We rent disinfection equipment to hospitals. For outpatient halls we need a self-driving robot that goes from station to station, gives off a set dose of dry disinfectant fog at each, treats the air with ultraviolet while people are present, and returns to its charger. Units change site often and are run by staff who hardly know them, so they get knocks, overfilled tanks and rough pushing.

Staff must be able to refill the robot, change its battery and clean everything the liquid touches with the robot on its wheels. They must be able to stop it from either side, and wheel it away when it is stopped or switched off. The disinfectant is a peroxide solution, which is also used to wipe the covers. The robot works between rows of seats, so narrower is better.

The maker builds service equipment. It has machining, welding, sheet metal, plastics, printing, electronics and finishing at hand, and suppliers for mouldings, castings, springs, rubber and standard parts.

| Need | Target or limit |
|---|---|
| Volume | 200 a year |
| Disinfectant carried | 15 L (15 kg) |
| Fog | at least 1.3 L/h, released over 1.2 m up |
| Air treated | at least 50 m³/h |
| Ultraviolet at the covers | under the 8-hour exposure limit |
| Supply | 24 V, 235 W average, 3 h |
| Mass, dry | up to 80 kg |
| Height | up to 1,550 mm |
| Turns on the spot within | 560 mm circle |
| Speed | at least 0.7 m/s |
| Ramp, full tank | drive and hold on 1 in 12 |
| Square door sill, full tank | 10 mm, floor dry or wet |
| Push at the top without tipping | 15 % of weight (IEC 60601-1) |
| Push to wheel it away, level | up to 50 N |
| Our charging station | two flat contacts, 64 mm between centres, 102 mm above the floor, pressed with 40 N in all |

**Design reasoning**

**1. What the floor asks of the robot**

I budget 70 kg dry. With 15 kg of liquid that is 85 kg, or 834 N.
- The 1 in 12 ramp pulls back with 834 / 12 = 69 N.
- A 50 mm castor at a square 10 mm sill needs a push of 20 / 15 = 1.33 times its load.
- The stability push is 0.15 x 834 = 125 N at 1.4 m.

**2. Turning between seats: a round body on a central axle**

Two driven wheels stand on the centre line, 360 mm apart, with castors around them. The farthest point is the safety edge at R254, so the robot turns in a 508 mm circle. A driven axle at the rear would need fewer castors. But in a 560 mm body with the axle 150 mm behind the centre, the front sweeps 280 + 150 = 430 mm, an 860 mm circle.

Each wheel is a bought hub motor with a 170 mm tyre, rated 4 N m and 12 N m peak, with a 6 N m spring-applied brake. The ramp takes 69 x 0.085 = 5.9 N m. Rolling drag of about 25 N adds 2.1, so the pair works at its rated 8 N m and can peak at 24. The brakes hold with 12 N m.

**3. Keeping the tyres loaded**

With wheels and castors all rigid, the tyres would hang free at the foot of a ramp, where the floor falls about 8 mm below the castors' line. So each wheel slides on two 12 mm rods and can drop 10 mm. A 3 mm wire spring, 73 mm free and 60 fitted, gives 14.7 x 13 = 191 N. With the wheel unit's own weight, each tyre bears 235 N.
- On a dry floor (friction 0.6) the tyres grip with 2 x 235 x 0.6 = 282 N, which is also the motors' peak.
- At 8 mm of drop, 117 N is left on each tyre. That grips with 140 N dry, and with about 70 N wet.
- The tread lies 44 mm outside the rods. At full pull the worst ball bush bears about 310 N against its 410 N rating.

Upward travel is only 2 mm before rubber buffers, so the tyres soon help against a sideways lean. But the robot then rocks over its tyres at a ramp's crest; its landing with a full tank has to be tested.

**4. Standing up to a push**

Six castors stand at R192. They sweep to about R240 inside a skirt of R242. With the tyres they form a polygon whose nearest side is 157 mm from the centre when the castors are turned inward. That allows 157 / 1,400 = 11 % of the weight at most, as the robot leans on its springs before it tips. The target needs 210 mm. Even a base filling the 560 mm circle would reach only about 13 %, less its lean. So the base must fill it, with omni wheels 239 mm out, which don't swing inward as castors do, and tyres 220 mm out; and the head, with a smaller screen, must come down to 1,210 mm, just over what the fog needs. The nearest side then lies about 207 mm out against 0.15 x 1,210 = 182, which leaves 25 mm for the lean. That lean and the deeper drop at a ramp's foot have to be worked out and the whole tested, and it costs width between the seats.

**5. Fog that drains back when it stops**

The fog chamber is the lid of the 15 L tank. A submerged pump lifts liquid to a five-disc ultrasonic atomiser, and an overflow pipe holds 60 mm of liquid over its foot. A tank above the atomiser would need no pump, but a stuck valve would then flood the chamber. Here the liquid runs back through the pump.

A blower's air passes under a baffle and takes the fog round a splash guard and up a 63 mm riser to the cap. The filler's lip is the lowest opening, so an overfill shows there and runs into a drained tray. Its hose ends over the floor behind the right tyre, so a catch bottle has to be added. The tank is HDPE and the chamber polypropylene, for the peroxide.

**6. Ultraviolet that stays inside**

Lamps shining into the room would have to be off while people are there. So each 15 W tube stands in a closed aluminium duct, 66 mm wide, and a 60 mm fan draws room air past it. A screwed metal cover shuts the duct's outer face. The smoked windows in front are trim. A door switch puts the lamps out. At an estimated 32 m³/h a duct, air passes the tube in about 0.16 s, so the effect of one pass has to be measured.

**7. A skeleton that carries, covers that don't**

3 mm ABS covers could carry the body, but then every service opening would weaken it. I stack plates instead: an 8 mm steel base and a 5 mm steel deck, then 5 mm aluminium plates on slotted posts. The 125 N push puts 31 N on each of the four 579 mm posts round the tank. That is 31 x 290 = 9 N m at their ends, or 12 MPa in bending, against a yield near 170. The one M5 screw in each end takes 9 / 0.01 = 900 N from this, and up to about 320 N more as the push also tilts the frame over posts 144 mm apart, so its preload must exceed 1,220 N.

**8. Power, stopping and wheeling away**

The 24 V, 35 Ah pack lies at the bottom. Keeping a tenth in reserve, 756 Wh / 235 W = 3.2 h. Both stop buttons cut the drive contactor and the fog relay without software, and their second contacts switch off pump, fans and lamps. From 0.8 m/s the brakes' 141 N stop 85 kg in 0.19 m, plus their delay. A button at the back of the shoulder frees the brakes from the battery's side of the main switch.

The thin safety edge can't absorb full speed, so the lidar slows the robot to 0.2 m/s near anything. Even then the brakes need 12 mm plus their delay, and the edge stands only 9 mm out: it must become thicker or the speed lower.

**How the pieces are made at 200 a year**

- Covers with double curves: ABS sheet formed over one-sided tools, then trimmed and painted. This asks for 3° of draft and soft corners. Injection tools of this size are not justified.
- Body panels and door: ABS cut flat and bent hot, as they curve one way only.
- Plates, ducts, brackets: laser-cut, and bent where they are not flat, with clinch nuts where a spanner can't reach.
- Posts: sawn profile tapped in its ends. Their lengths set the plates' heights.
- Wheel carriers and blocks: milled aluminium with reamed seats.
- Tank: rotomoulded, with neck and threaded bosses spun in. Straps with slots and pads take up its shrinkage.
- Chamber: polypropylene pipe and plate, welded.
- Cover bosses: printed ABS.
- Bought: motors, castors, bushes, battery, drivers, sensors, fans, pump, atomiser, lamps, screen.

**Assembly**

1. Base plate with floor sensors, castors, rods and wheel units; battery guards; deck.
2. Flared ring and electronics; tank plate.
3. Looms, passed with their plugs on through a 35 mm hole in the tank plate, which a slit bush then closes. The top plate gets the same entry. The motor cables keep slack for the suspension.
4. Tray with its drain hose and the front strap; top plate; ducts, lamps and duct covers.
5. Shoulder, head, riser and front panel.
6. The leak-tested fog unit from the rear, then two straps, the rear panel and the front base shell.
7. Battery, gate with the charging contacts, rear base shell.

**Service**

- Fog unit: drain it and take off its plugs and two straps. Slide the riser's sleeve up 28 mm, which leaves it 4 mm clear of its socket. The unit then slides out through the rear door.
- Battery: four shell screws and two gate screws.

**Check against the brief**

- 15 L: met, with the level about 20 mm under the filler's lip.
- Fog 1.3 L/h: atomiser rated 1.5; to be tested, with the dose and dryness at the outlet. Outlet height: met, 1,403 mm.
- Air 50 m³/h: estimated 64; to be tested.
- Ultraviolet at the covers: to be tested on every robot.
- 24 V, 235 W, 3 h: met by a new pack, 3.2 h; missed once it has lost 7 % of its capacity, as 705 of the 756 Wh are needed. The pack must be larger.
- Mass: met, 70 kg budgeted of 80. Height: met, 1,403 mm of 1,550. Turning circle: met, 508 mm of 560.
- Speed: met, 1.5 turns a second x 0.534 m = 0.8 m/s against 0.7.
- Ramp: holding met dry, 12 N m against 5.9. Driving takes all 8 N m of the rating on an estimated drag, so the motors' heating has to be tested. Wet grip at its foot has no margin; softer, longer springs have to be worked out, then tested.
- Sill: the castors share 834 - 470 = 364 N. With the front half's 182 N all on the leading one, it needs 243 N. Dry grip gives 282, to be tested. Wet grip (friction 0.3) gives 141 N, good for about 5 mm at the castors and less at the tyres: missed. Larger castors won't cure it, as the tyres themselves need a friction of 40 / 75 = 0.53. Question to the buyer: may 1 in 12 wedges be laid on both sides of sills that get wet?
- Push at the top: missed, at most 11 % against 15 %.
- Wheeling away: about 25 N at 3 % drag; to be tested. It needs a charged pack in place. The robot shuts down with a tenth of its charge left, and those 84 Wh free the brakes (24 V x 0.6 A = 14 W) for over five hours. With a flat or failed pack it stays braked until the pack is charged through the rear inlet or changed on the spot. That stays open: the release needs a socket for an outside 24 V supply.
- Charging station: met, contacts 64 mm apart at 102 mm, and the brakes' 141 N hold against the 40 N.
- Stopping from either side: met, a button on each side. Refilling, battery change and cleaning on its wheels: met from the rear, with a 160 mm hatch in the tank, but the riser and the tray stay in and are cleaned in place.
- Knocks, and wiping with peroxide: not shown for painted 3 mm ABS; samples have to be struck and wiped.

One more weak spot: changing the lamps means taking off the body panels and the duct covers.

**Open points, not yet in the model that follows**

- Tipping: holds up release. The new base and head take the turning circle to its limit of 560 mm and the outlet down to 1,210 mm.
- Wet sills: no robot goes to a site that has them until wedges lie there and have been tried wet.
- Safety edge, catch bottle, springs, larger pack and release socket: as named above.

design.py (build123d, millimetres) builds the pieces and their assembly, and ends with product, the parts list, where each made piece names the folder of its shop programs. Its other words: bodies: what moves as one, the first standing still; joins: how the copies of a body hold; joints: a tree, each at 0 in the pose drawn; stops: copies that meet at the end of a range; rolls: how it runs on the floor; springs: their two ends; cables: drawn only; order: each copy with the way it comes from, and how far; show: about six seconds of the product at work; along: threaded on before the wire is fixed; carries: the load of its use; yearly: how many are made in a year; spec: the ratings, loads, sizes and flows of such a product; drives: what moves each axis; tools: tool points with their payload. Part 1 of 5:

FILE: design.py
"""Hospital disinfection spray robot: dry fog from the top, ultraviolet air treatment behind two windows."""

import math
from functools import cache, partial

from build123d import *


UP = (Align.CENTER, Align.CENTER, Align.MIN)
DOWN = (Align.CENTER, Align.CENTER, Align.MAX)
SIDES = (1, -1)

# ---- Covers. Angles round the robot count from the front (-y) toward +x.
WALL = 3
DRAFT = 3
SLOPE = math.tan(math.radians(DRAFT))
SEAM = 0.5
BOND = 0.15  # a film of adhesive
RUN_OUT = 12  # a forming tool runs on so far past each trim line

SKIRT_Z, SKIRT_R = 36, 245
SLIT_Z, SLIT_TOP = 138, 177
SKIRT_SPLIT_Y = 25
PLINTH_X, PLINTH_Y, PLINTH_CORNER = 214, -94, 16  # back wall of the lidar slit, round the wheels
EDGE_H, EDGE_R, EDGE_ANGLE = 36, 254, 76
LIDAR_Y, LIDAR_D = -200, 58
SONAR_D, BASE_SONAR_Z = 22, 116
FRONT_SONARS, REAR_SONARS = (18, -18), (140, -140)
INFRARED_W, INFRARED_H, INFRARED_CORNER, INFRARED_Z = 36, 16, 4, 91
INFRARED_PLAY = 0.5  # for the scatter of a formed shell; silicone fills it
INFRARED_WINDOW = (INFRARED_W + INFRARED_PLAY, INFRARED_H + INFRARED_PLAY, INFRARED_CORNER)
DOCK_INFRARED_Z = 148  # the docking receiver, over the charging contacts
PILOT_D, PILOT_X, PILOT_Z = 8, 70, 156

RING_R, RING_TOP, RING_LEAN, RING_COLLAR = 238, 228, 15, 10
RATING_W, RATING_H, RATING_T, RATING_Z = 60, 30, 0.5, 197
RATING_HOLES = (52, 22)

BODY_R, BODY_Z, BODY_TOP = 216, 230, 960
BODY_IN = BODY_R - WALL
SLOT_ANGLE, SLOT_W, SLOT_H, SLOT_Z, SLOT_CORNER = 50, 38, 390, 655, 12
PANE_W, PANE_H, PANE_T = 96, 568, 2
BEZEL_D, BEZEL_HOLE, BEZEL_Z = 46, 40, 337
DOOR_ANGLE, DOOR_Z, DOOR_H, DOOR_GAP = 44, 380, 565, 1  # passes the tank with its fog chamber
DOOR_SLOTS, DOOR_SLOT_W, DOOR_SLOT_H, DOOR_SLOT_PITCH, DOOR_SLOT_Z = 17, 6, 130, 3.5, 545  # pitch in degrees
HINGE_ZS, HINGE_L, HINGE_RISE, HINGE_REACH, HINGE_PITCH = (430, 660, 890), 40, 5, 13, 24
LOCK_ANGLE, LOCK_Z, LOCK_D, LOCK_FLATS = DOOR_ANGLE - 187, HINGE_ZS[1], 19, 16
STOP_STRIP_W, STOP_STRIP_H = 20, 70

SHOULDER_Z, SHOULDER_H, SHOULDER_R = 962, 60, 219
SHOULDER_TOP = SHOULDER_Z + SHOULDER_H
FACET_Y, FACET_Z, FACET_TOP, FACET_BACK = -211, 12, 43, -200
NOTCH_W, NOTCH_DEPTH, NOTCH_Y = 76, 10, -178
DEPTH_W, DEPTH_H, DEPTH_Z = 72, 18, 988
STOP_Z, STOP_D = 985, 16
RELEASE_ANGLE = 180  # the brake release button, under the thumb of whoever pushes the robot
AERIAL_R, AERIAL_ANGLE, AERIAL_D, AERIAL_H, AERIAL_STUD = 190, 127, 38, 13, 12
SHOULDER_OPENING = (244, 196)

HEAD_R, HEAD_FLAT, HEAD_TOP, BROW_Z = 166, 151, 1343, 1300
HEAD_H = HEAD_TOP - SHOULDER_TOP
SURROUND, SURROUND_Z, SURROUND_LAP = 232, 1167, 8
SCREEN_W, SCREEN_H, SCREEN_Z, SCREEN_Y = 212, 142, 1181, -119
PICTURE_W, PICTURE_H = 186, 116
SCOOP_LOW, SCOOP_HIGH = 1072, 1280
MIC_X, MIC_Z, MIC_W, MIC_H = 49, 1315, 20, 4
GRILLE_HOLE, GRILLE_PITCH, GRILLE_RINGS = 2, 5, 2  # the loudspeaker's round grille, level with the microphone slot
PRESENCE_D, PRESENCE_Y, PRESENCE_Z = 16, -25, 1273
VENTS, VENT_W, VENT_H, VENT_PITCH, VENT_Z = 8, 120, 6, 14, 1130
LIGHT_R, LIGHT_IN, LIGHT_H = 167, 151, 12
CAP_Z = HEAD_TOP + LIGHT_H + BOND
CAP_R, CAP_H, CAP_ROUND = 165, 45, 36
CAMERA_D, CAMERA_Z, CAMERA_LEAN = 18, 1373, 12

# ---- Chassis, all
CASTOR_H, CASTOR_D, CASTOR_TRAIL, CASTOR_HOLES = 70, 50, 23, 48
CASTOR_R, CASTOR_ANGLES = 192, (0, 40, -40, 180, 140, -140)  # as far out as they can swivel inside the skirt
BASE_R, BASE_T = 232, 8
BASE_TOP = CASTOR_H + BASE_T
DECK_Z, DECK_T, DECK_R = 186, 5, 228
DECK_TOP = DECK_Z + DECK_T
PILLAR_D, PILLARS = 16, [(s * x, y) for x, y in ((136, -72), (160, 130)) for s in SIDES]
TAP_DEPTH = 20  # threads in the ends of pillars, rods and posts
WHEEL_D, WHEEL_W, TRACK = 170, 45, 360
AXLE_D, AXLE_FLATS, AXLE_Z = 17, 12, WHEEL_D / 2
DROOP, BUMP = 10, 2  # a wheel follows a hollow in the floor; upward it soon meets its buffers, so that the track bears a push from the side
GUIDE_X, GUIDE_PITCH, GUIDE_D, GUIDE_PLAY, GUIDE_SEAT = 136, 80, 12, 0.01, 4  # hardened shaft, h6
CARRIER_W, CARRIER_L, CARRIER_H = 36, 110, 69
CARRIER_Z = AXLE_Z + AXLE_FLATS / 2
BUSH_D, BUSH_L, BUSH_SPAN, BUSH_RING, BUSH_ROOT = 21, 30, 23, 1.3, 20  # linear ball bushes LM12UU, two on each rod, over three shaft diameters apart
BUSH_SEAT = BUSH_D + 0.03  # reamed, with room for retaining compound
CLAMP_L, CLAMP_H, CLAMP_GAP, CLAMP_HOLES = 46, 18, 0.3, (18, 32)
BLOCK_W, BLOCK_H, BLOCK_HOLES, BLOCK_SINK = 30, 14, 42, 6.5
BLOCK_Z = DECK_Z - BLOCK_H
SPRING_D, SPRING_WIRE, SPRING_COILS, SPRING_FREE = 23, 3, 7, 73
SPRING_SEAT, SPRING_POCKET, SPRING_RECESS = 25, 46, 2
SPRING_Z = CARRIER_Z + CARRIER_H - SPRING_POCKET
SPRING_L = BLOCK_Z + SPRING_RECESS - SPRING_Z
REBOUND_D, REBOUND_T = 26, CARRIER_Z - DROOP - BASE_TOP
BUFFER_T = BLOCK_Z - CARRIER_Z - CARRIER_H - BUMP
BATTERY, BATTERY_Y, BATTERY_PLAY = (180, 260, 95), 52, 1  # passes 2 under the flared ring
MAT = (120, 250, 2)  # keeps the pack off the castor screws; it slides out on it at the rear
BATTERY_TOP = BASE_TOP + MAT[2] + BATTERY[2]
GUARD_W, GUARD_YS, GUARD_FOOT, GUARD_PITCH = 40, (-42, 70), 19, 22
BATTERY_FRONT, BATTERY_REAR, BATTERY_STOP_X = BATTERY_Y - BATTERY[1] / 2, BATTERY_Y + BATTERY[1] / 2, 45
BATTERY_PLUGS, BATTERY_PLUG_Z = {"Battery plug": (56, 26, 16), "Charge plug": (-66, 18, 12)}, 163  # x, width and height, on the pack's rear face
BATTERY_PLUG_L, BATTERY_PLUG_NOSE = 20, 10
PAD, PAD_SQUEEZE, PAD_X = (14, 16, 3), 1, 77
# The gate carries the charging contacts and shuts the pack in. It and the rear base shell are screwed on from behind, so the pack comes out with the robot on its wheels.
GATE_T, GATE_W, GATE_SPAN, GATE_FOOT, GATE_HOLES, GATE_NOTCH = 3, 24, 132, 48, 208, 24
GATE_Y = BATTERY_REAR + PAD[2] - PAD_SQUEEZE
CONTACT_BLOCK, CONTACT_Y, CONTACT_HOLES, CONTACT_PITCH, CONTACT_D, CONTACT_Z = (110, 32, 44), 228, 96, 64, 28, 24
FLOOR_SENSOR, FLOOR_SENSOR_R, FLOOR_SENSOR_LEAN = (34, 14, 12), 207, 20  # length between the screws, width, height; each looks outward, at the floor ahead of the castors
FLOOR_SENSOR_ANGLES = (-57, -20, 20, 57, 160, -160)
LIDAR_HOLES, LIDAR_EAR = 76, 8  # with its two screws out, the lidar draws forward with the front base shell
SKIRT_BOSS_R, FRONT_BOSSES, REAR_BLOCKS = 223, (20, -20, 62, -62), (118, -118, 140, -140)
RING_BOSS_R, RING_BOSSES = 200, (0, 104, -104, 180)
BOSS_W, BOSS_H = 22, 16
INSERT_D, INSERT_L, INSERT_DEPTH = 5, 6, 10

# ---- Frame, all
SHEET_T = 2
PROFILE, PROFILE_SLOT, PROFILE_LIP, PROFILE_CORE = 20, 5.2, 1.8, 4.2
BAY_POSTS = [(s * x, y) for x, y in ((157, -56), (146, 112)) for s in SIDES]  # from the deck to the tank plate
POSTS = [(s * x, y) for x, y in ((180, -58), (152, 86)) for s in SIDES]  # from there to the top plate; the tank passes between the rear pair
HEAD_POST_X, HEAD_POST_Y = 105, 79
HEAD_POSTS = [(s * HEAD_POST_X, t * HEAD_POST_Y) for t in (-1, 1) for s in SIDES]
PLATE_T, PLATE_R = 5, BODY_IN - 3.5
TANK_PLATE_TOP, TOP_PLATE_TOP = 375, 959
HEAD_PLATE_R = 162
BRACKET_LEG, BRACKET_HOLE, BRACKET_W = 22, 14, 16
REAR_BRACKETS, HEAD_BRACKETS = (114, -114), (155, -155)
PANEL_BOSS_X, PANEL_BOSS_Y = 201, -8
HEAD_BOSS_X, HEAD_BOSS_ZS = 78, (1033, 1310)
STANDOFF_ANGLES = (25, -25, *HEAD_BRACKETS)
SWITCH_PANEL_W, SWITCH_PANEL_H, SWITCH_PANEL_T, SWITCH_PANEL_Y, SWITCH_FOOT, SWITCH_FOOT_HOLES = 88, 76, 4, 202, 26, (17, 60)
SWITCH_X, SWITCH_Z, SWITCH_D, INLET_D, SWITCH_WINDOW = 22, 322, 22, 16, 28  # main switch and charging inlet, in the rear panel
DISPLAY_PLATE_W, DISPLAY_PLATE_T, DISPLAY_PLATE_ZS, VESA = 230, 3, (1070, 1280), 100
LOOM_HOLE, LOOM_AT, LOOM_PITCH = 35, (-170, 30), 8.5  # the looms go through the open hole with their plugs on; a slit bush and a split frame then close it
LOOM_BUSH, LOOM_FRAME, LOOM_FRAME_HOLES, LOOM_EAR, LOOM_SLIT = (38, 12), (48, 14), 60, 3, 0.1  # bush and frame: diameter and height over the plate
TOP_LOOMS = {"stop": (-1, -1, 5), "release": (-1, 0, 3), "aerial": (-1, 1, 3), "hub": (0, 0, 5), "screen": (0, 1, 5), "head": (1, 0, 6)}  # column, row, cable diameter
LOOMS = {**TOP_LOOMS, "fog": (0, -1, 6), "atomiser": (1, -1, 5), "door": (1, 1, 3)}
DEPTH_CAMERA, DEPTH_CAMERA_BACK, DEPTH_CAMERA_HOLES = (90, 36, 25), -178, 44

# ---- Air and ultraviolet, all
# Room air comes in by the door's filter, passes the tank, and is drawn up each duct by a fan on its outlet, so that all of it passes a lamp.
# It leaves by the back of the head. The electronics bay under the tank plate is shut off from it, and cools through the deck.
FAN, FAN_HOLES, FAN_T, FAN_OPENING, AIR_FAN_R = 60, 50, 25, 54, 176
FILTER_T, FILTER_H, FILTER_ANGLE = 8, 150, 32
DUCT_W, DUCT_BACK, DUCT_FRONT, DUCT_T = 66, 143, 203, 1.5
DUCT_H = TOP_PLATE_TOP - PLATE_T - TANK_PLATE_TOP
DUCT_L, DUCT_NOTCH = DUCT_H - 1, 5
DUCT_COVER_R = DUCT_FRONT + DUCT_T  # the cover's inside; its bends clear the duct's edges
DUCT_COVER_LIP, DUCT_COVER_PLAY = 15, 0.3  # its lips lap the duct's walls, as a light trap
LAMP_D, LAMP_L, LAMP_R, LAMP_PINS = 26, 437, 183, 12.7  # T8 with G13 caps
HOLDER_H, HOLDER_HOLES = 20, 40
STOOL_W, STOOL_FOOT, STOOL_HOLE_Z, DUCT_SLOT = 32, 20, 25, 7.5  # the slots let a stool be drawn up to its plate
LAMP_PLAY = 1
STOOL_H = (DUCT_H - LAMP_L - LAMP_PLAY) / 2 - HOLDER_H
STOOL_HOLES = DUCT_W + 20
STOOL_TAB_W, STOOL_TAB_L, STOOL_TAB_HOLE = 16, 24, 15  # carries the duct's cover
DUCT_INLET = 35  # low enough for the stool to shade the tank from the lamp
LAMP_WAY_R, LAMP_WAY_PITCH, LAMP_LEAD_D, LAMP_BUSH_H = 180, 5, 3, 6  # the bush stands higher than the door's sill
TAPE = 5

# ---- Tank and fog system, all
# The fog chamber is the tank's lid. With two straps off and the riser's sleeve slid up, both slide out through the door on the tray's runners.
TRAY_HALF = [(0, -195), (138, -57), (138, 110), (62, 201), (0, 211.5)]  # the rim's corners; it reaches the door, and lies under the whole filler
TRAY_H, TRAY_T, TRAY_CORNER, DRAIN_AT, DRAIN_D = 12, 2, 40, (-115, 40), 10
RUNNER, RUNNER_X, RUNNER_Y = (20, 12, 280), 55, -110
TANK_R, TANK_H, TANK_T, TANK_ROUND, TANK_FLAT = 127, 350, 4, 7, 122
TRAY_Z = TANK_PLATE_TOP + 0.1  # a formed floor comes out so much over its size
TRAY_FLOOR = TRAY_Z + TRAY_T
TANK_Z = TRAY_FLOOR + RUNNER[1]
TANK_TOP = TANK_Z + TANK_H
FILLER_D, FILLER_PITCH, FILLER_THREAD, FILLER_BORE, FILLER_HOLE, FILLER_FLANGE = 60, 6, 18, 48, 54, 68  # DIN 61 neck, S60 x 6
FILLER_Y, FILLER_H = 162, 338  # its lip is the lowest opening: 15 litres stand 20 under it, and more runs over into the tray
SPOUT_W, SPOUT_LOW, SPOUT_HIGH, SPOUT_ROUND, SPOUT_BLEND = 84, 268, 314, 7, 3  # the pocket that carries the neck
HATCH_R = 80
GASKET_R, GASKET_W, GASKET_T, GASKET_SQUEEZE = 107, 14, 3, 1  # closed-cell EPDM sponge
STRAP_ANGLES, STRAP_W, STRAP_T, STRAP_HOOK, STRAP_FOOT, STRAP_SCREW_R, STRAP_SLOT = (0, 135, -135), 25, 3, 22, 28, 145, 8.5
STRAP_PAD, STRAP_PAD_SQUEEZE = (14, 24, 6), 2  # slot and pad take up the tank's shrinkage; the front strap is a stop, and has no pad
TRAY_BOSS_D, TRAY_BOSS_H = 16, 10  # lifts each screw hole above what the tray catches
TAP_Z, TAP_THREAD, TAP_SEAL, DIP_GAP = TANK_Z + 28, 16, 1.5, 2
FLOAT_AT, FLOAT_D, FLOAT_L = (-19, TANK_Z + 56), 17, 60  # warns at the last 2.4 litres
FEED_D, FEED_AT, OVERFLOW_D, OVERFLOW_AT, PIPE_WALL = 12, (34, 48), 25, (-34, 48), 2
PUMP_D, PUMP_H = 36, 70
CHAMBER_R, CHAMBER_WALL, CHAMBER_H, CHAMBER_T, FLANGE_R = 100, 5, 110, 12, 120
TIE_RODS, TIE_ROD_R, TIE_ROD_L, TIE_ROD_SEAT = 6, 110, 160, 7
TANK_BOSS_D, TANK_BOSS_L, TANK_BOSS_FLANGE = 14, 13, (20, 1.5)  # blind, and spun into the roof
TANK_INSERT_D, TANK_INSERT_L, TANK_INSERT_HEAD = 7, 10, 12  # its head stops the chamber's floor, so the nuts don't draw it out
TANK_STOP = GASKET_T - GASKET_SQUEEZE
CHAMBER_Z = TANK_TOP + TANK_STOP
CHAMBER_FLOOR = CHAMBER_Z + CHAMBER_T
CHAMBER_LID_Z = CHAMBER_FLOOR + CHAMBER_H + GASKET_T - GASKET_SQUEEZE
CHAMBER_TOP = CHAMBER_LID_Z + CHAMBER_T
LEVEL = 60  # depth of liquid over the atomiser's foot
ATOMISER_D, ATOMISER_H, ATOMISER_Y, ATOMISER_SEAT, ATOMISER_PLAY = 99, 27, -35, 5, 2
BLOWER_Y, BLOWER_OPENING = 70, 50
BAFFLE, BAFFLE_Y, WELD_SEAT, WELD_PLAY = (173, 3, 28), 37.5, 2, 0.2
WALL_PLAY = 1.2  # PP pipe to DIN 8077 is up to 1.8 over size
ATOMISER_GLAND_AT, PUMP_GLAND_AT = (-72, 4), (-60, 54)
SPLASH_R, SPLASH_T, SPLASH_GAP, SPLASH_Y = 50, 3, 18, 34  # hangs under the outlet: fog turns round its rim, drops fall back
SPLASH_POST_D, SPLASH_POST_R, SPLASH_POST_ANGLES = 8, 42, (0, 110, -110)
RISER_D, RISER_WALL, RISER_L = 63, 3, 485  # cemented into the outlet by its outside, and joined to the chamber by a hose
SPIGOT_BORE, SPIGOT_FLANGE_T, SOCKET_FLANGE, SOCKET_L, SOCKET_MOUTH, SOCKET_STUB = 46, 3, 68, 24, 6, (52, 2.5)
OUTLET_D, OUTLET_FLANGE, OUTLET_L, OUTLET_SOCKET = 70, 76, 30, (RISER_D + 0.3, 25)
SLEEVE_D, SLEEVE_L, SLEEVE_GRIP, CLIP_W = 70, 46, 0.6, 9
SLEEVE_Z = CHAMBER_TOP + SPIGOT_FLANGE_T
SLEEVE_PARK = TOP_PLATE_TOP - PLATE_T - SLEEVE_Z - SLEEVE_L  # with its clips eased and slid up to the top plate, it is 4 clear of the socket
GRIP = 0.03  # a rubber bush or hose is so much tighter than its seat
BARB = 1.5  # on the diameter

# ---- Electrics, all: length between the flange screws, width, height, and the place on the deck
UNITS = {
    "Motor driver": ((150, 96, 32), Pos(0, 8)),
    "Computer": ((116, 130, 45), Pos(0, -120) * Rot(0, 0, 90)),
    "Fuse block": ((96, 46, 30), Pos(-38, 86)),
    "Contactor": ((56, 40, 44), Pos(58, 86)),
    "Converter": ((54, 36, 22), Pos(-124, -118) * Rot(0, 0, 90)),
    "Inertial sensor": ((48, 32, 14), Pos(124, -118) * Rot(0, 0, 90)),
    "Charge diode": ((56, 30, 20), Pos(-92, 142)),
    "Fog relay": ((44, 28, 28), Pos(-24, 142)),
    "Router": ((92, 36, 22), Pos(66, 142)),
    "Release relay": ((44, 28, 28), Pos(150, 66)),
}
BALLAST, BALLASTS = (70, 28, 24), [Pos(s * 174, -3) * Rot(0, 0, 90) for s in SIDES]
HUB, HUB_Z, VOICE, VOICE_Z = (84, 30, 14), 1275, (100, 32, 24), 1312
JUNCTION, FOG_JUNCTION_X, HEAD_JUNCTION_Y = (70, 24, 16), -138, -56
DOOR_SWITCH, DOOR_SWITCH_Y = (30, 12, 10), 198
DOOR_MAGNET_ANGLE = 3  # the magnet's pole faces one end of the reed, so that its field runs along the blades
FLANGE_T = 2
BOARD, BOARD_HOLES, BOARD_Y, BOARD_STANDOFF = (140, 100, 1.6), (130, 90), -115, 10
SHELF_SPAN, SHELF_W, SHELF_H, SHELF_FOOT, SHELF_PITCH = 152, 112, 62, 20, 84
BOARD_Z = DECK_TOP + SHELF_H + BOARD_STANDOFF
MOTOR_WAY, FRONT_WAY, REAR_WAY, WAY_D = (100, 0), (111, -62), (111, 102), 22  # cable holes in the deck, on both sides
EDGE_WAY, FLOOR_WAY, DRAIN_WAY, SMALL_WAY_D = (65, -178), (-120, -86), (-170, 104), 14
PLUG_ROW, PLUG_H = 41, 7  # the control board's upright plugs: x in the rear row, then in the front row
PLUGS = {name: (x, y) for y, row in (
    (PLUG_ROW, {"supply": -50, "computer": -35, "stop": -19, "door": -5, "driver": 8, "fog relay": 21, "contactor": 33, "sensors": 48}),
    (-PLUG_ROW, {"fog": -50, "dock": -33, "beacons": -17, "ballasts": 1, "pilot": 17, "edge": 29, "head": 46}),
) for name, x in row.items()}
SIDE_PLUGS = {"floor": (63, -14), "inhibit": (63, 14)}
SOCKET, SOCKET_H = 9, 8  # keyed sockets on the bought units: x and y on the lid, in the unit's own frame
SOCKETS = {
    "Motor driver": {"left": (56, -8), "right": (-56, -8), "supply": (40, 34), "bus": (8, -30), "release": (58, 14)},
    "Fuse block": {"supply": (32, 2), "drives": (32, -16), "board": (10, -12), "converter": (-12, -12), "fog": (-32, 10)},
    "Contactor": {"in": (-14, -12), "out": (14, -12), "coil": (0, 12)},
    "Converter": {"in": (13, 0), "out": (-13, 0), "router": (0, 10)},
    "Inertial sensor": {"in": (10, 0), "out": (-10, 0)},
    "Charge diode": {"plus": (-16, -8), "minus": (-16, 8), "battery": (-2, -8), "inlet": (16, 8), "sense": (12, -8)},
    "Fog relay": {"in": (-10, -7), "out": (-10, 7), "coil": (10, 0)},
    "Release relay": {"battery": (0, 7), "button": (10, -7), "brakes": (-10, -7)},
    "Lamp ballast": {"supply": (-8, 0), "lamp": (-21, 0)},
    "Junction box": {k + 1: (x, y) for k, (x, y) in enumerate((x, y) for x in (-16, 0, 16) for y in (-6, 6))},
    "Router": {"network": (0, 0), "power": (24, 0), "aerial": (-24, 0)},
    "Door switch": {"contact": (0, 0)},
}
COMPUTER_SOCKETS, COMPUTER_SOCKET_Z = {"power": 54, "bus": 40, "hub": 26, "screen": 12, "router": -22, "lidar": -40, "gauge": -54}, 37  # across its rear face
HUB_SOCKETS = {"uplink": (-28, 1), "depth": (28, 1), "voice": (0, -1), "camera": (14, -1)}  # lower and upper edge

CLEAR = {3: 3.4, 4: 4.5, 5: 5.5, 6: 6.6}
CLINCH = {4: 5.4}  # holes for self-clinching nuts
GLAND_D = 12  # M12 x 1.5


def polar(angle, r):
    """The point at that angle from the front."""
    return r * math.sin(math.radians(angle)), -r * math.cos(math.radians(angle))


def radial(angle, r, z, lean=0):
    """A place on a round cover: z points outward, raised by lean, and y upward."""
    return Rot(0, 0, angle) * Pos(0, -r, z) * Rot(90 - lean, 0, 0)


def grid(a, b):
    return [(s * a / 2, t * b / 2) for s in SIDES for t in SIDES]


def skirt_r(z):
    return SKIRT_R - (z - SKIRT_Z) * SLOPE


def ring_r(z):
    return RING_R - (z - SLIT_TOP) * math.tan(math.radians(RING_LEAN))


def shoulder_r(z):
    return SHOULDER_R - (z - SHOULDER_Z) * SLOPE


FLIP = Rot(180, 0, 0)
DUCTS = [Rot(0, 0, s * SLOT_ANGLE) for s in SIDES]
BODY_BRACKET_R, HEAD_BRACKET_R = (math.sqrt((r - WALL) ** 2 - (BRACKET_W / 2) ** 2) for r in (BODY_R, HEAD_R))  # a flat bracket meets a round cover with its edges
STANDOFF_R = HEAD_BRACKET_R - BRACKET_HOLE
DISPLAY_PLATE_Y = -HEAD_POST_Y - PROFILE / 2
HINGE_TURN = math.degrees(math.atan(HINGE_REACH / (BODY_R + HINGE_RISE)))
HINGE_R = math.hypot(BODY_R + HINGE_RISE, HINGE_REACH)
HINGE_ANGLE = 180 - DOOR_ANGLE


# ---------------------------------------------------------------- covers
# A formed cover is its sheet's outer form less the form that lies a wall further in, which is the tool.


def turned(outline, rounds=()):
    """A half section (r, z), with a radius at each of the listed corners, on the XZ plane."""
    with BuildSketch(Plane.XZ) as half:
        Polygon(*outline, align=None)
        for corner, radius in rounds:
            fillet(half.vertices().sort_by_distance((*outline[corner], 0))[0], radius)
    return half.sketch


def pierce(place, outline, depth=3 * WALL):
    """A cutter that passes through a wall at that place."""
    return extrude(place * outline, amount=depth, both=True, mode=Mode.PRIVATE)


def drilled(place, d, depth=2 * WALL):
    return Solid.make_cylinder(d / 2, 2 * depth, Plane(place).offset(-depth))


def oblong(w, h, r=None):
    with BuildSketch(mode=Mode.PRIVATE) as outline:
        if r:
            RectangleRounded(w, h, r)
        else:
            SlotOverall(w, h)
    return outline.sketch


@cache
def skirt_form(inset):
    top = SLIT_TOP - SKIRT_Z + RUN_OUT
    with BuildPart() as form:
        with Locations((0, 0, -RUN_OUT)):
            Cone(SKIRT_R + RUN_OUT * SLOPE - inset, SKIRT_R - top * SLOPE - inset, top + RUN_OUT, align=UP)
    return form.part


@cache
def front_skirt_form(inset):
    floor, rise = SLIT_Z - SKIRT_Z - inset, SLIT_TOP - SLIT_Z + RUN_OUT
    with BuildPart() as form:
        rim = [(0, -RUN_OUT), (SKIRT_R + RUN_OUT * SLOPE - inset, -RUN_OUT), (SKIRT_R - floor * SLOPE - inset, floor), (0, floor)]
        revolve(turned(rim, [(2, 2 * WALL - inset)]), Axis.Z)
        with BuildSketch(Plane.XY.offset(floor)):
            RectangleRounded(2 * (PLINTH_X - inset), 2 * (-PLINTH_Y - inset), PLINTH_CORNER - inset)
        extrude(amount=rise, taper=DRAFT)
    return form.part


def base_sonar_place(angle):
    return radial(angle, skirt_r(BASE_SONAR_Z), BASE_SONAR_Z, DRAFT)


INFRARED_PLACE = radial(0, skirt_r(INFRARED_Z), INFRARED_Z)
PILOT_PLACE = Pos(PILOT_X, PLINTH_Y + (PILOT_Z - SLIT_Z) * SLOPE, PILOT_Z) * Rot(90 - DRAFT, 0, 0)
DOCK_INFRARED_PLACE = radial(180, skirt_r(DOCK_INFRARED_Z), DOCK_INFRARED_Z)
EDGE_LEAD = radial(25, skirt_r(SKIRT_Z + EDGE_H / 2), SKIRT_Z + EDGE_H / 2)
ON_SKIRT = Pos(0, 0, -SKIRT_Z)


@cache
def make_front_base_shell():
    with BuildPart() as shell:
        add(front_skirt_form(0))
        add(front_skirt_form(WALL), mode=Mode.SUBTRACT)
        with Locations((0, SKIRT_SPLIT_Y, 0)):
            Box(3 * SKIRT_R, 2 * SKIRT_R, SLIT_TOP - SKIRT_Z - 1, align=(Align.CENTER, Align.MAX, Align.MIN), mode=Mode.INTERSECT)
        add(drilled(Pos(0, LIDAR_Y, SLIT_Z - SKIRT_Z), LIDAR_D + 2), mode=Mode.SUBTRACT)
        add(pierce(ON_SKIRT * INFRARED_PLACE, oblong(*INFRARED_WINDOW)), mode=Mode.SUBTRACT)
        add([drilled(ON_SKIRT * base_sonar_place(a), SONAR_D) for a in FRONT_SONARS], mode=Mode.SUBTRACT)
        add([drilled(ON_SKIRT * place, PILOT_D) for place in (PILOT_PLACE, EDGE_LEAD)], mode=Mode.SUBTRACT)
    return shell.part


CONTACT_WINDOW = (CONTACT_BLOCK[0] + 6, CONTACT_BLOCK[2] + 6, 4)
CONTACT_WINDOW_PLACE = radial(180, SKIRT_R - 2 * WALL, BASE_TOP + CONTACT_BLOCK[2] / 2)


def skirt_seat(angle):
    """Where a screw bears on the rear base shell."""
    z = BASE_TOP + BOSS_H / 2
    return radial(angle, skirt_r(z), z, DRAFT)


@cache
def make_rear_base_shell():
    with BuildPart() as shell:
        add(skirt_form(0))
        add(skirt_form(WALL), mode=Mode.SUBTRACT)
        with Locations((0, SKIRT_SPLIT_Y + 2 * SEAM, 0)):
            Box(3 * SKIRT_R, 2 * SKIRT_R, SLIT_TOP - SKIRT_Z - 1, align=(Align.CENTER, Align.MIN, Align.MIN), mode=Mode.INTERSECT)
        add(pierce(ON_SKIRT * CONTACT_WINDOW_PLACE, oblong(*CONTACT_WINDOW), 6 * WALL), mode=Mode.SUBTRACT)
        add(pierce(ON_SKIRT * DOCK_INFRARED_PLACE, oblong(*INFRARED_WINDOW)), mode=Mode.SUBTRACT)
        add([drilled(ON_SKIRT * base_sonar_place(a), SONAR_D) for a in REAR_SONARS], mode=Mode.SUBTRACT)
        add([drilled(ON_SKIRT * skirt_seat(a), CLEAR[4]) for a in REAR_BLOCKS], mode=Mode.SUBTRACT)
    return shell.part


@cache
def ring_form(inset):
    side = inset / math.cos(math.radians(RING_LEAN))
    ledge, top, collar = RING_TOP - SLIT_TOP - inset, RING_TOP - SLIT_TOP + RING_COLLAR + RUN_OUT, BODY_IN - 0.3 - inset
    outline = [(0, -RUN_OUT), (ring_r(SLIT_TOP - RUN_OUT) - side, -RUN_OUT), (ring_r(SLIT_TOP + ledge) - side, ledge), (collar, ledge), (collar - (top - ledge) * SLOPE, top), (0, top)]
    with BuildPart() as form:
        revolve(turned(outline, [(2, 8 - inset), (3, 0.5 + inset)]), Axis.Z)
    return form.part


RATING_PLACE = radial(0, ring_r(RATING_Z), RATING_Z, RING_LEAN)
RATING_BEND = ring_r(RATING_Z) / math.cos(math.radians(RING_LEAN))
RATING_SEATS = [Pos(0, y, -RATING_BEND) * Rot(0, math.degrees(x / RATING_BEND), 0) * Pos(0, 0, RATING_BEND + RATING_T) for x, y in grid(*RATING_HOLES)]


@cache
def make_flared_ring():
    with BuildPart() as ring:
        add(ring_form(0))
        add(ring_form(WALL), mode=Mode.SUBTRACT)
        Cylinder(2 * RING_R, RING_TOP - SLIT_TOP + RING_COLLAR, align=UP, mode=Mode.INTERSECT)
        add([drilled(Pos(0, 0, -SLIT_TOP) * RATING_PLACE * seat, 1.7) for seat in RATING_SEATS], mode=Mode.SUBTRACT)
    return ring.part


def arc_wall(outer, thickness, height, half_angle):
    """The section of a bent sheet, about the front, on the XZ plane turned to its first edge."""
    with BuildSketch(Plane.XZ.rotated((0, 0, -90 - half_angle)), mode=Mode.PRIVATE) as section:
        with Locations((outer, 0)):
            Rectangle(thickness, height, align=(Align.MAX, Align.MIN))
    return section.sketch


RATING_ANGLE = math.degrees(RATING_W / 2 / RATING_BEND)
RATING_FRAME = Pos(0, -RATING_H / 2, -RATING_BEND) * Rot(-90, 0, 0)


@cache
def make_rating_plate():
    with BuildPart() as plate:
        revolve(arc_wall(RATING_BEND + RATING_T, RATING_T, RATING_H, RATING_ANGLE), Axis.Z, 2 * RATING_ANGLE)
        add([drilled(RATING_FRAME.inverse() * seat, 2.4) for seat in RATING_SEATS], mode=Mode.SUBTRACT)
    return plate.part


PANEL_ANGLE = 90 - math.degrees(SEAM / BODY_R)


@cache
def make_front_panel():
    with BuildPart() as panel:
        revolve(arc_wall(BODY_R, WALL, BODY_TOP - BODY_Z, PANEL_ANGLE), Axis.Z, 2 * PANEL_ANGLE)
        for s in SIDES:
            add(pierce(radial(s * SLOT_ANGLE, BODY_R, SLOT_Z - BODY_Z), oblong(SLOT_W, SLOT_H, SLOT_CORNER)), mode=Mode.SUBTRACT)
            add(drilled(radial(s * SLOT_ANGLE, BODY_R, BEZEL_Z - BODY_Z), BEZEL_HOLE), mode=Mode.SUBTRACT)
    return panel.part


REAR_SCREWS = [(a, z - PLATE_T - BRACKET_HOLE) for z in (TANK_PLATE_TOP, TOP_PLATE_TOP) for a in REAR_BRACKETS]
SWITCH_ANGLES = [s * math.degrees(math.asin(SWITCH_X / BODY_R)) for s in SIDES]
PANEL_HINGE_HOLES, DOOR_HINGE_HOLES = ([(HINGE_ANGLE + way * HINGE_TURN, z + s * HINGE_PITCH / 2) for z in HINGE_ZS for s in SIDES] for way in (-1, 1))


@cache
def make_rear_panel():  # built facing the front and turned round in the robot
    with BuildPart() as panel:
        revolve(arc_wall(BODY_R, WALL, BODY_TOP - BODY_Z, PANEL_ANGLE), Axis.Z, 2 * PANEL_ANGLE)
        gap = math.degrees(DOOR_GAP / 2 / BODY_R)
        opening = Pos(0, 0, DOOR_Z - BODY_Z - DOOR_GAP) * arc_wall(BODY_R + 1, WALL + 2, DOOR_H + 2 * DOOR_GAP, DOOR_ANGLE + gap)
        revolve(opening, Axis.Z, 2 * (DOOR_ANGLE + gap), mode=Mode.SUBTRACT)
        add([drilled(radial(a - 180, BODY_R, z - BODY_Z), CLEAR[4]) for a, z in REAR_SCREWS + PANEL_HINGE_HOLES], mode=Mode.SUBTRACT)
        add([drilled(radial(a, BODY_R, SWITCH_Z - BODY_Z), SWITCH_WINDOW) for a in SWITCH_ANGLES], mode=Mode.SUBTRACT)
    return panel.part


DOOR_HALF = DOOR_ANGLE - math.degrees(DOOR_GAP / 2 / BODY_R)
DOOR_SLOT_ANGLES = [(k - (DOOR_SLOTS - 1) / 2) * DOOR_SLOT_PITCH for k in range(DOOR_SLOTS)]


def lock_outline(play):
    with BuildSketch(mode=Mode.PRIVATE) as outline:
        Circle((LOCK_D + play) / 2)
        Rectangle(2 * LOCK_D, LOCK_FLATS + play, mode=Mode.INTERSECT)
    return outline.sketch


@cache
def make_service_door():
    with BuildPart() as door:
        revolve(arc_wall(BODY_R, WALL, DOOR_H, DOOR_HALF), Axis.Z, 2 * DOOR_HALF)
        add([pierce(radial(a, BODY_R, DOOR_SLOT_Z - DOOR_Z), oblong(DOOR_SLOT_W, DOOR_SLOT_H, 2.5)) for a in DOOR_SLOT_ANGLES], mode=Mode.SUBTRACT)
        add([drilled(radial(a - 180, BODY_R, z - DOOR_Z), CLEAR[4]) for a, z in DOOR_HINGE_HOLES], mode=Mode.SUBTRACT)
        add(pierce(radial(LOCK_ANGLE + 180, BODY_R, LOCK_Z - DOOR_Z), lock_outline(0.3)), mode=Mode.SUBTRACT)
    return door.part


STOP_STRIP_ANGLE = math.degrees(STOP_STRIP_W / 2 / BODY_IN)
PANE_ANGLE = math.degrees(PANE_W / 2 / BODY_IN)


@cache
def make_door_stop():
    with BuildPart() as strip:
        revolve(arc_wall(BODY_IN - BOND, WALL, STOP_STRIP_H, STOP_STRIP_ANGLE), Axis.Z, 2 * STOP_STRIP_ANGLE)
    return strip.part


@cache
def make_lamp_window():
    with BuildPart() as pane:
        revolve(arc_wall(BODY_IN, PANE_T, PANE_H, PANE_ANGLE), Axis.Z, 2 * PANE_ANGLE)
    return pane.part


BEZEL_RIM, BEZEL_DISH, BEZEL_L = 1.5, 4, 10
BEZEL_PROFILE = [(SONAR_D / 2, -BEZEL_L), (BEZEL_HOLE / 2 - 0.7, -BEZEL_L), (BEZEL_HOLE / 2 - 0.2, 0.5 - BEZEL_L), (BEZEL_HOLE / 2 - 0.2, 0), (BEZEL_D / 2, 0), (BEZEL_D / 2, BEZEL_RIM - 0.5),
                 (BEZEL_D / 2 - 0.5, BEZEL_RIM), (BEZEL_HOLE / 2 - 1, BEZEL_RIM), (SONAR_D / 2 + 2.5, -BEZEL_DISH), (SONAR_D / 2, -BEZEL_DISH)]


@cache
def make_sonar_bezel():
    with BuildPart() as bezel:
        revolve(turned(BEZEL_PROFILE), Axis.Z)
    return bezel.part


@cache
def shoulder_form(inset):
    top = SHOULDER_H - inset
    with BuildPart() as form:
        rim = [(0, -RUN_OUT), (SHOULDER_R + RUN_OUT * SLOPE - inset, -RUN_OUT), (SHOULDER_R - top * SLOPE - inset, top), (0, top)]
        revolve(turned(rim, [(2, 7 - inset)]), Axis.Z)
        with BuildSketch(Plane.YZ):  # facet for the depth camera, with a ledge below and a bevel above
            facet_top = FACET_Y + (FACET_TOP - FACET_Z) * SLOPE
            Polygon((FACET_Y - 14, FACET_Z - 12), (FACET_Y, FACET_Z), (facet_top, FACET_TOP), (2 * FACET_BACK - facet_top, 2 * SHOULDER_H - FACET_TOP), (FACET_Y - 14, 2 * SHOULDER_H - FACET_TOP), align=None)
            if inset:
                offset(amount=inset)
        extrude(amount=SHOULDER_R, both=True, mode=Mode.SUBTRACT)
        for z, flare in ((top - NOTCH_DEPTH, 0), (top + NOTCH_DEPTH, 2 * NOTCH_DEPTH)):  # notch over the facet
            with BuildSketch(Plane.XY.offset(z)):
                with Locations((0, NOTCH_Y + flare + 0.4 * inset)):
                    RectangleRounded(NOTCH_W + 2 * flare + 0.8 * inset, 80 + 2 * flare, 6 + flare, align=(Align.CENTER, Align.MAX))
        loft(ruled=True, mode=Mode.SUBTRACT)
        if not inset:  # the sheet rounds itself over the edges of the facet and the notch
            fillet(form.edges().filter_by(lambda e: e.bounding_box().max.Y < NOTCH_Y + 2 * NOTCH_DEPTH and not e.is_interior), WALL + 1)
    return form.part


DEPTH_PLACE = Pos(0, FACET_Y + (DEPTH_Z - SHOULDER_Z - FACET_Z) * SLOPE, DEPTH_Z) * Rot(90 - DRAFT, 0, 0)
*STOP_PLACES, RELEASE_PLACE = BUTTON_PLACES = [radial(a, shoulder_r(STOP_Z) + BOND, STOP_Z, DRAFT) for a in (90, -90, RELEASE_ANGLE)]
AERIAL_AT, AERIAL_HOLE = polar(AERIAL_ANGLE, AERIAL_R), AERIAL_STUD + 0.25
ON_SHOULDER = Pos(0, 0, -SHOULDER_Z)


@cache
def make_shoulder():
    with BuildPart() as shoulder:
        add(shoulder_form(0))
        add(shoulder_form(WALL), mode=Mode.SUBTRACT)
        split(bisect_by=Plane.XY)
        add(pierce(Pos(0, 0, SHOULDER_H), oblong(*SHOULDER_OPENING, 12)), mode=Mode.SUBTRACT)
        add(pierce(ON_SHOULDER * Pos(DEPTH_PLACE.position) * Rot(90, 0, 0), oblong(DEPTH_W, DEPTH_H)), mode=Mode.SUBTRACT)
        add([drilled(ON_SHOULDER * place, STOP_D + 0.25) for place in BUTTON_PLACES], mode=Mode.SUBTRACT)
        add(drilled(Pos(*AERIAL_AT, SHOULDER_H), AERIAL_HOLE), mode=Mode.SUBTRACT)
        add([drilled(Pos(*polar(a, STANDOFF_R), SHOULDER_H), CLEAR[4]) for a in STANDOFF_ANGLES], mode=Mode.SUBTRACT)
    return shoulder.part


@cache
def make_camera_window():
    with BuildPart() as window:
        with BuildSketch():
            SlotOverall(DEPTH_W - 0.4, DEPTH_H - 0.4)
        extrude(amount=WALL)
    return window.part


@cache
def head_form(inset):
    """The front half of the head: round, with a flat at each side under the brow."""
    brow = BROW_Z - SHOULDER_TOP + 0.57 * inset
    with BuildPart() as form:
        with Locations((0, 0, -3 * RUN_OUT)):
            Cylinder(HEAD_R - inset, HEAD_H + 6 * RUN_OUT, align=UP)
        split(bisect_by=Plane.XZ)
        for s in SIDES:
            for y in (0, HEAD_R):
                with BuildSketch(Plane.XZ.offset(y)):
                    flat, ledge = HEAD_FLAT - inset - y * SLOPE, brow + y * SLOPE
                    Polygon((s * flat, -4 * RUN_OUT), (s * (flat + 40), -4 * RUN_OUT), (s * (flat + 40), ledge + 20), (s * flat, ledge - 4), align=None)
            loft(ruled=True, mode=Mode.SUBTRACT)
    return form.part


@cache
def head_half():
    with BuildPart() as half:
        add(head_form(0))
        add(head_form(WALL), mode=Mode.SUBTRACT)
        with Locations((0, -SEAM, SEAM)):
            Box(3 * HEAD_R, 2 * HEAD_R, HEAD_H - 2 * SEAM, align=(Align.CENTER, Align.MAX, Align.MIN), mode=Mode.INTERSECT)
    return half.part


PRESENCE_PLACES = [Pos(s * (HEAD_FLAT + PRESENCE_Y * SLOPE), PRESENCE_Y, PRESENCE_Z) * Rot(0, 0, s * (90 - DRAFT)) * Rot(90, 0, 0) for s in SIDES]
ON_HEAD = Pos(0, 0, -SHOULDER_TOP)
GRILLE = [(0, 0)] + [polar(60 * k / ring, ring * GRILLE_PITCH) for ring in range(1, GRILLE_RINGS + 1) for k in range(6 * ring)]
GRILLE_PLACES = [radial(0, HEAD_R, MIC_Z) * Pos(*point) for point in GRILLE]


@cache
def make_front_head_shell():
    with BuildPart() as shell:
        add(head_half())
        add(pierce(ON_HEAD * radial(0, HEAD_R, SURROUND_Z), oblong(SURROUND, SURROUND, 6), 70), mode=Mode.SUBTRACT)
        add(pierce(ON_HEAD * Pos(MIC_X, 0, 0) * radial(0, HEAD_R, MIC_Z), oblong(MIC_W, MIC_H), 20), mode=Mode.SUBTRACT)
        add([drilled(ON_HEAD * place, GRILLE_HOLE) for place in GRILLE_PLACES], mode=Mode.SUBTRACT)
        add([drilled(ON_HEAD * place, PRESENCE_D + 0.25) for place in PRESENCE_PLACES], mode=Mode.SUBTRACT)
    return shell.part


HEAD_SCREWS = [(a, z) for z in (SHOULDER_TOP + BRACKET_HOLE, HEAD_TOP - PLATE_T - BRACKET_HOLE) for a in HEAD_BRACKETS]
VENT_ZS = [VENT_Z + k * VENT_PITCH for k in range(VENTS)]


@cache
def make_rear_head_shell():  # built facing the front and turned round in the robot
    with BuildPart() as shell:
        add(head_half())
        add([pierce(ON_HEAD * radial(0, HEAD_R, z), oblong(VENT_W, VENT_H), 20) for z in VENT_ZS], mode=Mode.SUBTRACT)
        add([drilled(ON_HEAD * radial(a - 180, HEAD_R, z), CLEAR[4]) for a, z in HEAD_SCREWS], mode=Mode.SUBTRACT)
    return shell.part


SURROUND_R = HEAD_R - WALL - BOND
SURROUND_SIZE = SURROUND + 2 * SURROUND_LAP
SURROUND_BACK = -math.sqrt(SURROUND_R**2 - (SURROUND_SIZE / 2) ** 2)
SCREEN_OPENING = (SCREEN_W - 14, SCREEN_H - 16, 4)


@cache
def surround_form(inset):
    low, high = SCREEN_Z - SCREEN_H / 2 - 1 - SURROUND_Z, SCREEN_Z + SCREEN_H / 2 + 1 - SURROUND_Z
    with BuildPart() as form:
        Cylinder(SURROUND_R - inset, SURROUND_SIZE + 4 * RUN_OUT)
        split(bisect_by=Plane.XZ.offset(-SURROUND_BACK - RUN_OUT))
        with BuildSketch(Plane.YZ):  # the scoop in which the screen lies flat
            far = -2 * SURROUND_R - SCREEN_Y
            Polygon((SCREEN_Y, low), (SCREEN_Y, high), (far, 2 * (SCOOP_HIGH - SURROUND_Z) - high), (far, 2 * (SCOOP_LOW - SURROUND_Z) - low), align=None)
            if inset:
                offset(amount=inset)
        extrude(amount=SURROUND_R, both=True, mode=Mode.SUBTRACT)
        if not inset:  # the sheet rounds itself over the tool's edges
            fillet(form.edges().filter_by(GeomType.ELLIPSE), WALL)
    return form.part

@cache
def make_screen_surround():
    with BuildPart() as surround:
        add(surround_form(0))
        add(surround_form(WALL), mode=Mode.SUBTRACT)
        with Locations((0, SURROUND_BACK, 0)):
            Box(2 * SURROUND_R, SURROUND_R, SURROUND_SIZE, align=(Align.CENTER, Align.MAX, Align.CENTER), mode=Mode.INTERSECT)
        add(pierce(radial(0, -SCREEN_Y, SCREEN_Z - SURROUND_Z), oblong(*SCREEN_OPENING), 2 * WALL), mode=Mode.SUBTRACT)
    return surround.part


LIGHT_SCREWS = [polar(45 + 90 * k, 157) for k in range(4)]


@cache
def make_light_ring():
    with BuildPart() as ring:
        with BuildSketch():
            Circle(LIGHT_R)
            Circle(LIGHT_IN, mode=Mode.SUBTRACT)
        extrude(amount=LIGHT_H)
        with Locations(*LIGHT_SCREWS):
            Cylinder(2, LIGHT_H, align=UP, mode=Mode.SUBTRACT)
    return ring.part


@cache
def cap_form(inset):
    top = CAP_H - inset
    with BuildPart() as form:
        rim = [(0, -RUN_OUT), (CAP_R + RUN_OUT * SLOPE - inset, -RUN_OUT), (CAP_R - top * SLOPE - inset, top), (0, top)]
        revolve(turned(rim, [(2, CAP_ROUND - inset)]), Axis.Z)
    return form.part


CAMERA_PLACE = radial(0, CAP_R - 1.6, CAMERA_Z, CAMERA_LEAN)
OUTLET_HOLE = OUTLET_D + 0.4


@cache
def make_cap():
    with BuildPart() as cap:
        add(cap_form(0))
        add(cap_form(WALL), mode=Mode.SUBTRACT)
        split(bisect_by=Plane.XY)
        add(drilled(Pos(0, 0, CAP_H), OUTLET_HOLE), mode=Mode.SUBTRACT)
        add(drilled(Pos(0, 0, -CAP_Z) * CAMERA_PLACE, CAMERA_D + 0.25, 7), mode=Mode.SUBTRACT)
    return cap.part


# ---------------------------------------------------------------- bosses, bonded inside the covers


SIDE_SEAT = Pos(0, 0, BOSS_H / 2) * Rot(90, 0, 0)


def insert_hole(place):
    return Solid.make_cylinder(INSERT_D / 2, INSERT_DEPTH, Plane(place))


@cache
def skirt_blank():
    with BuildPart() as blank:
        with Locations((0, BOSS_W / 2 - 2, 0)):
            Box(BOSS_W, 3 * BOSS_W, BOSS_H, align=(Align.CENTER, Align.MAX, Align.MIN))
        fillet(blank.edges().filter_by(Axis.Z), 4)
        add(Pos(0, SKIRT_BOSS_R, SKIRT_Z - BASE_TOP) * skirt_form(WALL), mode=Mode.INTERSECT)
    return blank.part


@cache
def make_skirt_boss():
    with BuildPart() as boss:
        add(skirt_blank())
        add(insert_hole(Pos()), mode=Mode.SUBTRACT)
    return boss.part


BLOCK_SEAT = Pos(0, SKIRT_BOSS_R, -BASE_TOP) * skirt_seat(0) * Pos(0, 0, -WALL)


@cache
def make_skirt_block():  # stays on the base plate; the rear base shell is screwed to it from outside
    with BuildPart() as block:
        add(skirt_blank())
        add(insert_hole(BLOCK_SEAT * FLIP), mode=Mode.SUBTRACT)
        Hole(CLEAR[4] / 2)
    return block.part


@cache
def make_ring_boss():
    with BuildPart() as boss:
        with Locations((0, BOSS_H / 2, 0)):
            Box(BOSS_W, 3 * BOSS_W, BOSS_H, align=(Align.CENTER, Align.MAX, Align.MIN))
        fillet(boss.edges().filter_by(Axis.Z), 4)
        add(Pos(0, RING_BOSS_R, SLIT_TOP - DECK_TOP) * ring_form(WALL), mode=Mode.INTERSECT)
        with Locations((0, 0, BOSS_H)):
            CounterBoreHole(CLEAR[4] / 2, 5, BOSS_H - 7)
    return boss.part


@cache
def make_panel_boss():
    with BuildPart() as boss:
        with Locations((-BOSS_H / 2, 0, 0)):
            Box(2 * BOSS_W, 30, BOSS_H, align=(Align.MIN, Align.MAX, Align.MIN))
        with Locations((-PANEL_BOSS_X, -PANEL_BOSS_Y, 0)):
            Cylinder(BODY_IN, BOSS_H, align=UP, mode=Mode.INTERSECT)
        add(insert_hole(SIDE_SEAT), mode=Mode.SUBTRACT)
    return boss.part


@cache
def make_head_boss():
    with BuildPart() as boss:
        Box(BOSS_W, HEAD_R, BOSS_H, align=(Align.CENTER, Align.MAX, Align.MIN))
        with Locations((-HEAD_BOSS_X, DISPLAY_PLATE_T - DISPLAY_PLATE_Y, 0)):
            Cylinder(HEAD_R - WALL, BOSS_H, align=UP, mode=Mode.INTERSECT)
        add(insert_hole(SIDE_SEAT), mode=Mode.SUBTRACT)
    return boss.part


# ---------------------------------------------------------------- chassis


def holes(points, d):
    """Round faces, to be cut as holes from a sketch."""
    return [Pos(*point) * Circle(d / 2, mode=Mode.PRIVATE).face() for point in points]


def flange_holes(length, place):
    return [tuple((place * Pos(s * length / 2, 0)).position)[:2] for s in SIDES]


def strip(line, thickness, width):
    """Sheet bent square along a centre line (x, z), with an inside radius of one thickness and its width along y."""
    with BuildPart(mode=Mode.PRIVATE) as bent:
        with BuildSketch(Plane.XZ):
            with BuildLine():
                FilletPolyline(*line, radius=1.5 * thickness)
            trace(line_width=thickness)
        extrude(amount=width / 2, both=True)
    return bent.part


def hat(span, height, foot, t=SHEET_T):
    """Centre line of a bridge with outward feet; span and height are outside sizes."""
    half = [(span / 2 + foot, t / 2), (span / 2 - t / 2, t / 2), (span / 2 - t / 2, height - t / 2)]
    return [(-x, z) for x, z in half] + half[::-1]


CASTOR_PLATES = [Rot(0, 0, a) * Pos(0, -CASTOR_R) for a in CASTOR_ANGLES]
CASTOR_SCREWS = [tuple((plate * Pos(*hole)).position)[:2] for plate in CASTOR_PLATES for hole in grid(CASTOR_HOLES, CASTOR_HOLES)]
GUIDES = [(s * GUIDE_X, t * GUIDE_PITCH / 2) for s in SIDES for t in SIDES]
BLOCK_SCREWS = [(s * GUIDE_X, t * BLOCK_HOLES / 2) for s in SIDES for t in SIDES]
GUARD_SPAN = BATTERY[0] + 2 * (SHEET_T + BATTERY_PLAY)
GUARD_HOLES = grid(GUARD_SPAN + 22, GUARD_PITCH)
GUARD_SCREWS = [(x, y + v) for y in GUARD_YS for x, v in GUARD_HOLES]
LIDAR_SCREWS = flange_holes(LIDAR_HOLES, Pos(0, LIDAR_Y))
SKIRT_SCREWS, SKIRT_BLOCK_SCREWS = ([polar(a, SKIRT_BOSS_R) for a in angles] for angles in (FRONT_BOSSES, REAR_BLOCKS))
BATTERY_STOPS, GATE_BRACKETS = ([Pos(s * x, y, BASE_TOP) * Rot(0, 0, -90) for s in SIDES] for x, y in ((BATTERY_STOP_X, BATTERY_FRONT), (GATE_HOLES / 2, GATE_Y)))
BASE_BRACKET_SCREWS = [tuple((bracket * Pos(BRACKET_HOLE, 0)).position)[:2] for bracket in BATTERY_STOPS + GATE_BRACKETS]
FLOOR_SENSORS = [Rot(0, 0, a) * Pos(0, -FLOOR_SENSOR_R, CASTOR_H) * FLIP for a in FLOOR_SENSOR_ANGLES]
FLOOR_SENSOR_SCREWS = [point for place in FLOOR_SENSORS for point in flange_holes(FLOOR_SENSOR[0], place)]


@cache
def make_base_plate():
    with BuildPart() as plate:
        with BuildSketch():
            Circle(BASE_R)
            for s in SIDES:  # room for the wheel, the axle clamp and the motor cable
                for x, width, r in ((TRACK / 2 - WHEEL_W / 2 - 5, WHEEL_D + 12, 8), (GUIDE_X - CARRIER_W / 2 - 5, CLAMP_L + 8, 4), (BATTERY[0] / 2 + 2, 24, 8)):
                    with Locations((s * (x + BASE_R / 2), 0)):
                        RectangleRounded(BASE_R, width, r, mode=Mode.SUBTRACT)
            add(holes(CASTOR_SCREWS, 6) + holes(GUIDES + PILLARS, CLEAR[6]) + holes(BASE_BRACKET_SCREWS + SKIRT_BLOCK_SCREWS + FLOOR_SENSOR_SCREWS, 4), mode=Mode.SUBTRACT)
            add(holes(GUARD_SCREWS + LIDAR_SCREWS + SKIRT_SCREWS, CLEAR[4]) + holes([EDGE_WAY, FLOOR_WAY, DRAIN_WAY], SMALL_WAY_D), mode=Mode.SUBTRACT)
        extrude(amount=BASE_T)
    return plate.part


UNIT_SCREWS = [point for size, place in [*UNITS.values(), *((BALLAST, p) for p in BALLASTS)] for point in flange_holes(size[0], place)]
SHELF_HOLES = grid(SHELF_SPAN + 22, SHELF_PITCH)
SHELF_SCREWS = [(x, BOARD_Y + y) for x, y in SHELF_HOLES]
DECK_WAYS = [(s * x, y) for x, y in (MOTOR_WAY, FRONT_WAY, REAR_WAY) for s in SIDES]
RING_SCREWS = [polar(a, RING_BOSS_R) for a in RING_BOSSES]


@cache
def make_deck():
    with BuildPart() as deck:
        with BuildSketch():
            Circle(DECK_R)
            add(holes(PILLARS + BLOCK_SCREWS, CLEAR[6]) + holes(BAY_POSTS, CLEAR[5]) + holes(UNIT_SCREWS + SHELF_SCREWS + RING_SCREWS, 4), mode=Mode.SUBTRACT)
            add(holes(DECK_WAYS, WAY_D) + holes([DRAIN_WAY], SMALL_WAY_D), mode=Mode.SUBTRACT)
        extrude(amount=DECK_T)
    return deck.part


def drill_point(d):
    return d / 2 / math.tan(math.radians(59))


def pilot_depth(size, core, depth):
    """To the drill's tip, for a thread of that depth."""
    return depth + 3 * (size - core) + 1 + drill_point(core)


def blind_thread(place, size, core, depth):
    """A tapped hole that goes in along z, with its pilot drilled deeper."""
    tip = pilot_depth(size, core, depth)
    return place * revolve(turned([(0, 0), (size / 2, 0), (size / 2, depth), (core / 2, depth), (core / 2, tip - drill_point(core)), (0, tip)]), Axis.Z, mode=Mode.PRIVATE)


def tapped_rod(d, length):
    with BuildPart() as rod:
        Cylinder(d / 2, length, align=UP)
        chamfer(rod.edges().filter_by(GeomType.CIRCLE), 0.5)
        add([blind_thread(place, 6, 5, TAP_DEPTH) for place in (Pos(), Pos(0, 0, length) * FLIP)], mode=Mode.SUBTRACT)
    return rod.part


PILLAR_L, GUIDE_L = DECK_Z - BASE_TOP, BLOCK_Z + GUIDE_SEAT - BASE_TOP


@cache
def make_pillar():
    return tapped_rod(PILLAR_D, PILLAR_L)


@cache
def make_guide_rod():
    return tapped_rod(GUIDE_D - GUIDE_PLAY, GUIDE_L)


BLOCK_CORNER, LEAD_IN, CLAMP_THREAD, BLOCK_SINK_D = 6, 0.5, 14, 11
GUIDE_HOLES = [(0, s * GUIDE_PITCH / 2) for s in SIDES]


@cache
def make_wheel_carrier():
    with BuildPart() as carrier:
        with BuildSketch():
            RectangleRounded(CARRIER_W, CARRIER_L, BLOCK_CORNER)
            add(holes(GUIDE_HOLES, BUSH_SEAT), mode=Mode.SUBTRACT)
        extrude(amount=CARRIER_H)
        add([blind_thread(Pos(*point), 5, 4.2, CLAMP_THREAD) for point in grid(*CLAMP_HOLES)], mode=Mode.SUBTRACT)
        with Locations((0, 0, CARRIER_H)):
            Cylinder(SPRING_SEAT / 2, SPRING_POCKET, align=DOWN, mode=Mode.SUBTRACT)
        chamfer([e for e in carrier.edges().filter_by(GeomType.CIRCLE) if abs(e.radius - BUSH_SEAT / 2) < 0.01], LEAD_IN)
    return carrier.part


CLAMP_GROOVE = (AXLE_D + 0.2, AXLE_FLATS - CLAMP_GAP)


@cache
def make_axle_clamp():
    with BuildPart() as clamp:
        with BuildSketch():
            RectangleRounded(CARRIER_W, CLAMP_L, BLOCK_CORNER)
            add(holes(grid(*CLAMP_HOLES), CLEAR[5]), mode=Mode.SUBTRACT)
        extrude(amount=CLAMP_H)
        with Locations((0, 0, CLAMP_H)):  # shallower than the axle's flats, so that the screws squeeze it
            Box(CARRIER_W, *CLAMP_GROOVE, align=DOWN, mode=Mode.SUBTRACT)
    return clamp.part


UPPER_THREADS = [(0, s * BLOCK_HOLES / 2) for s in SIDES]
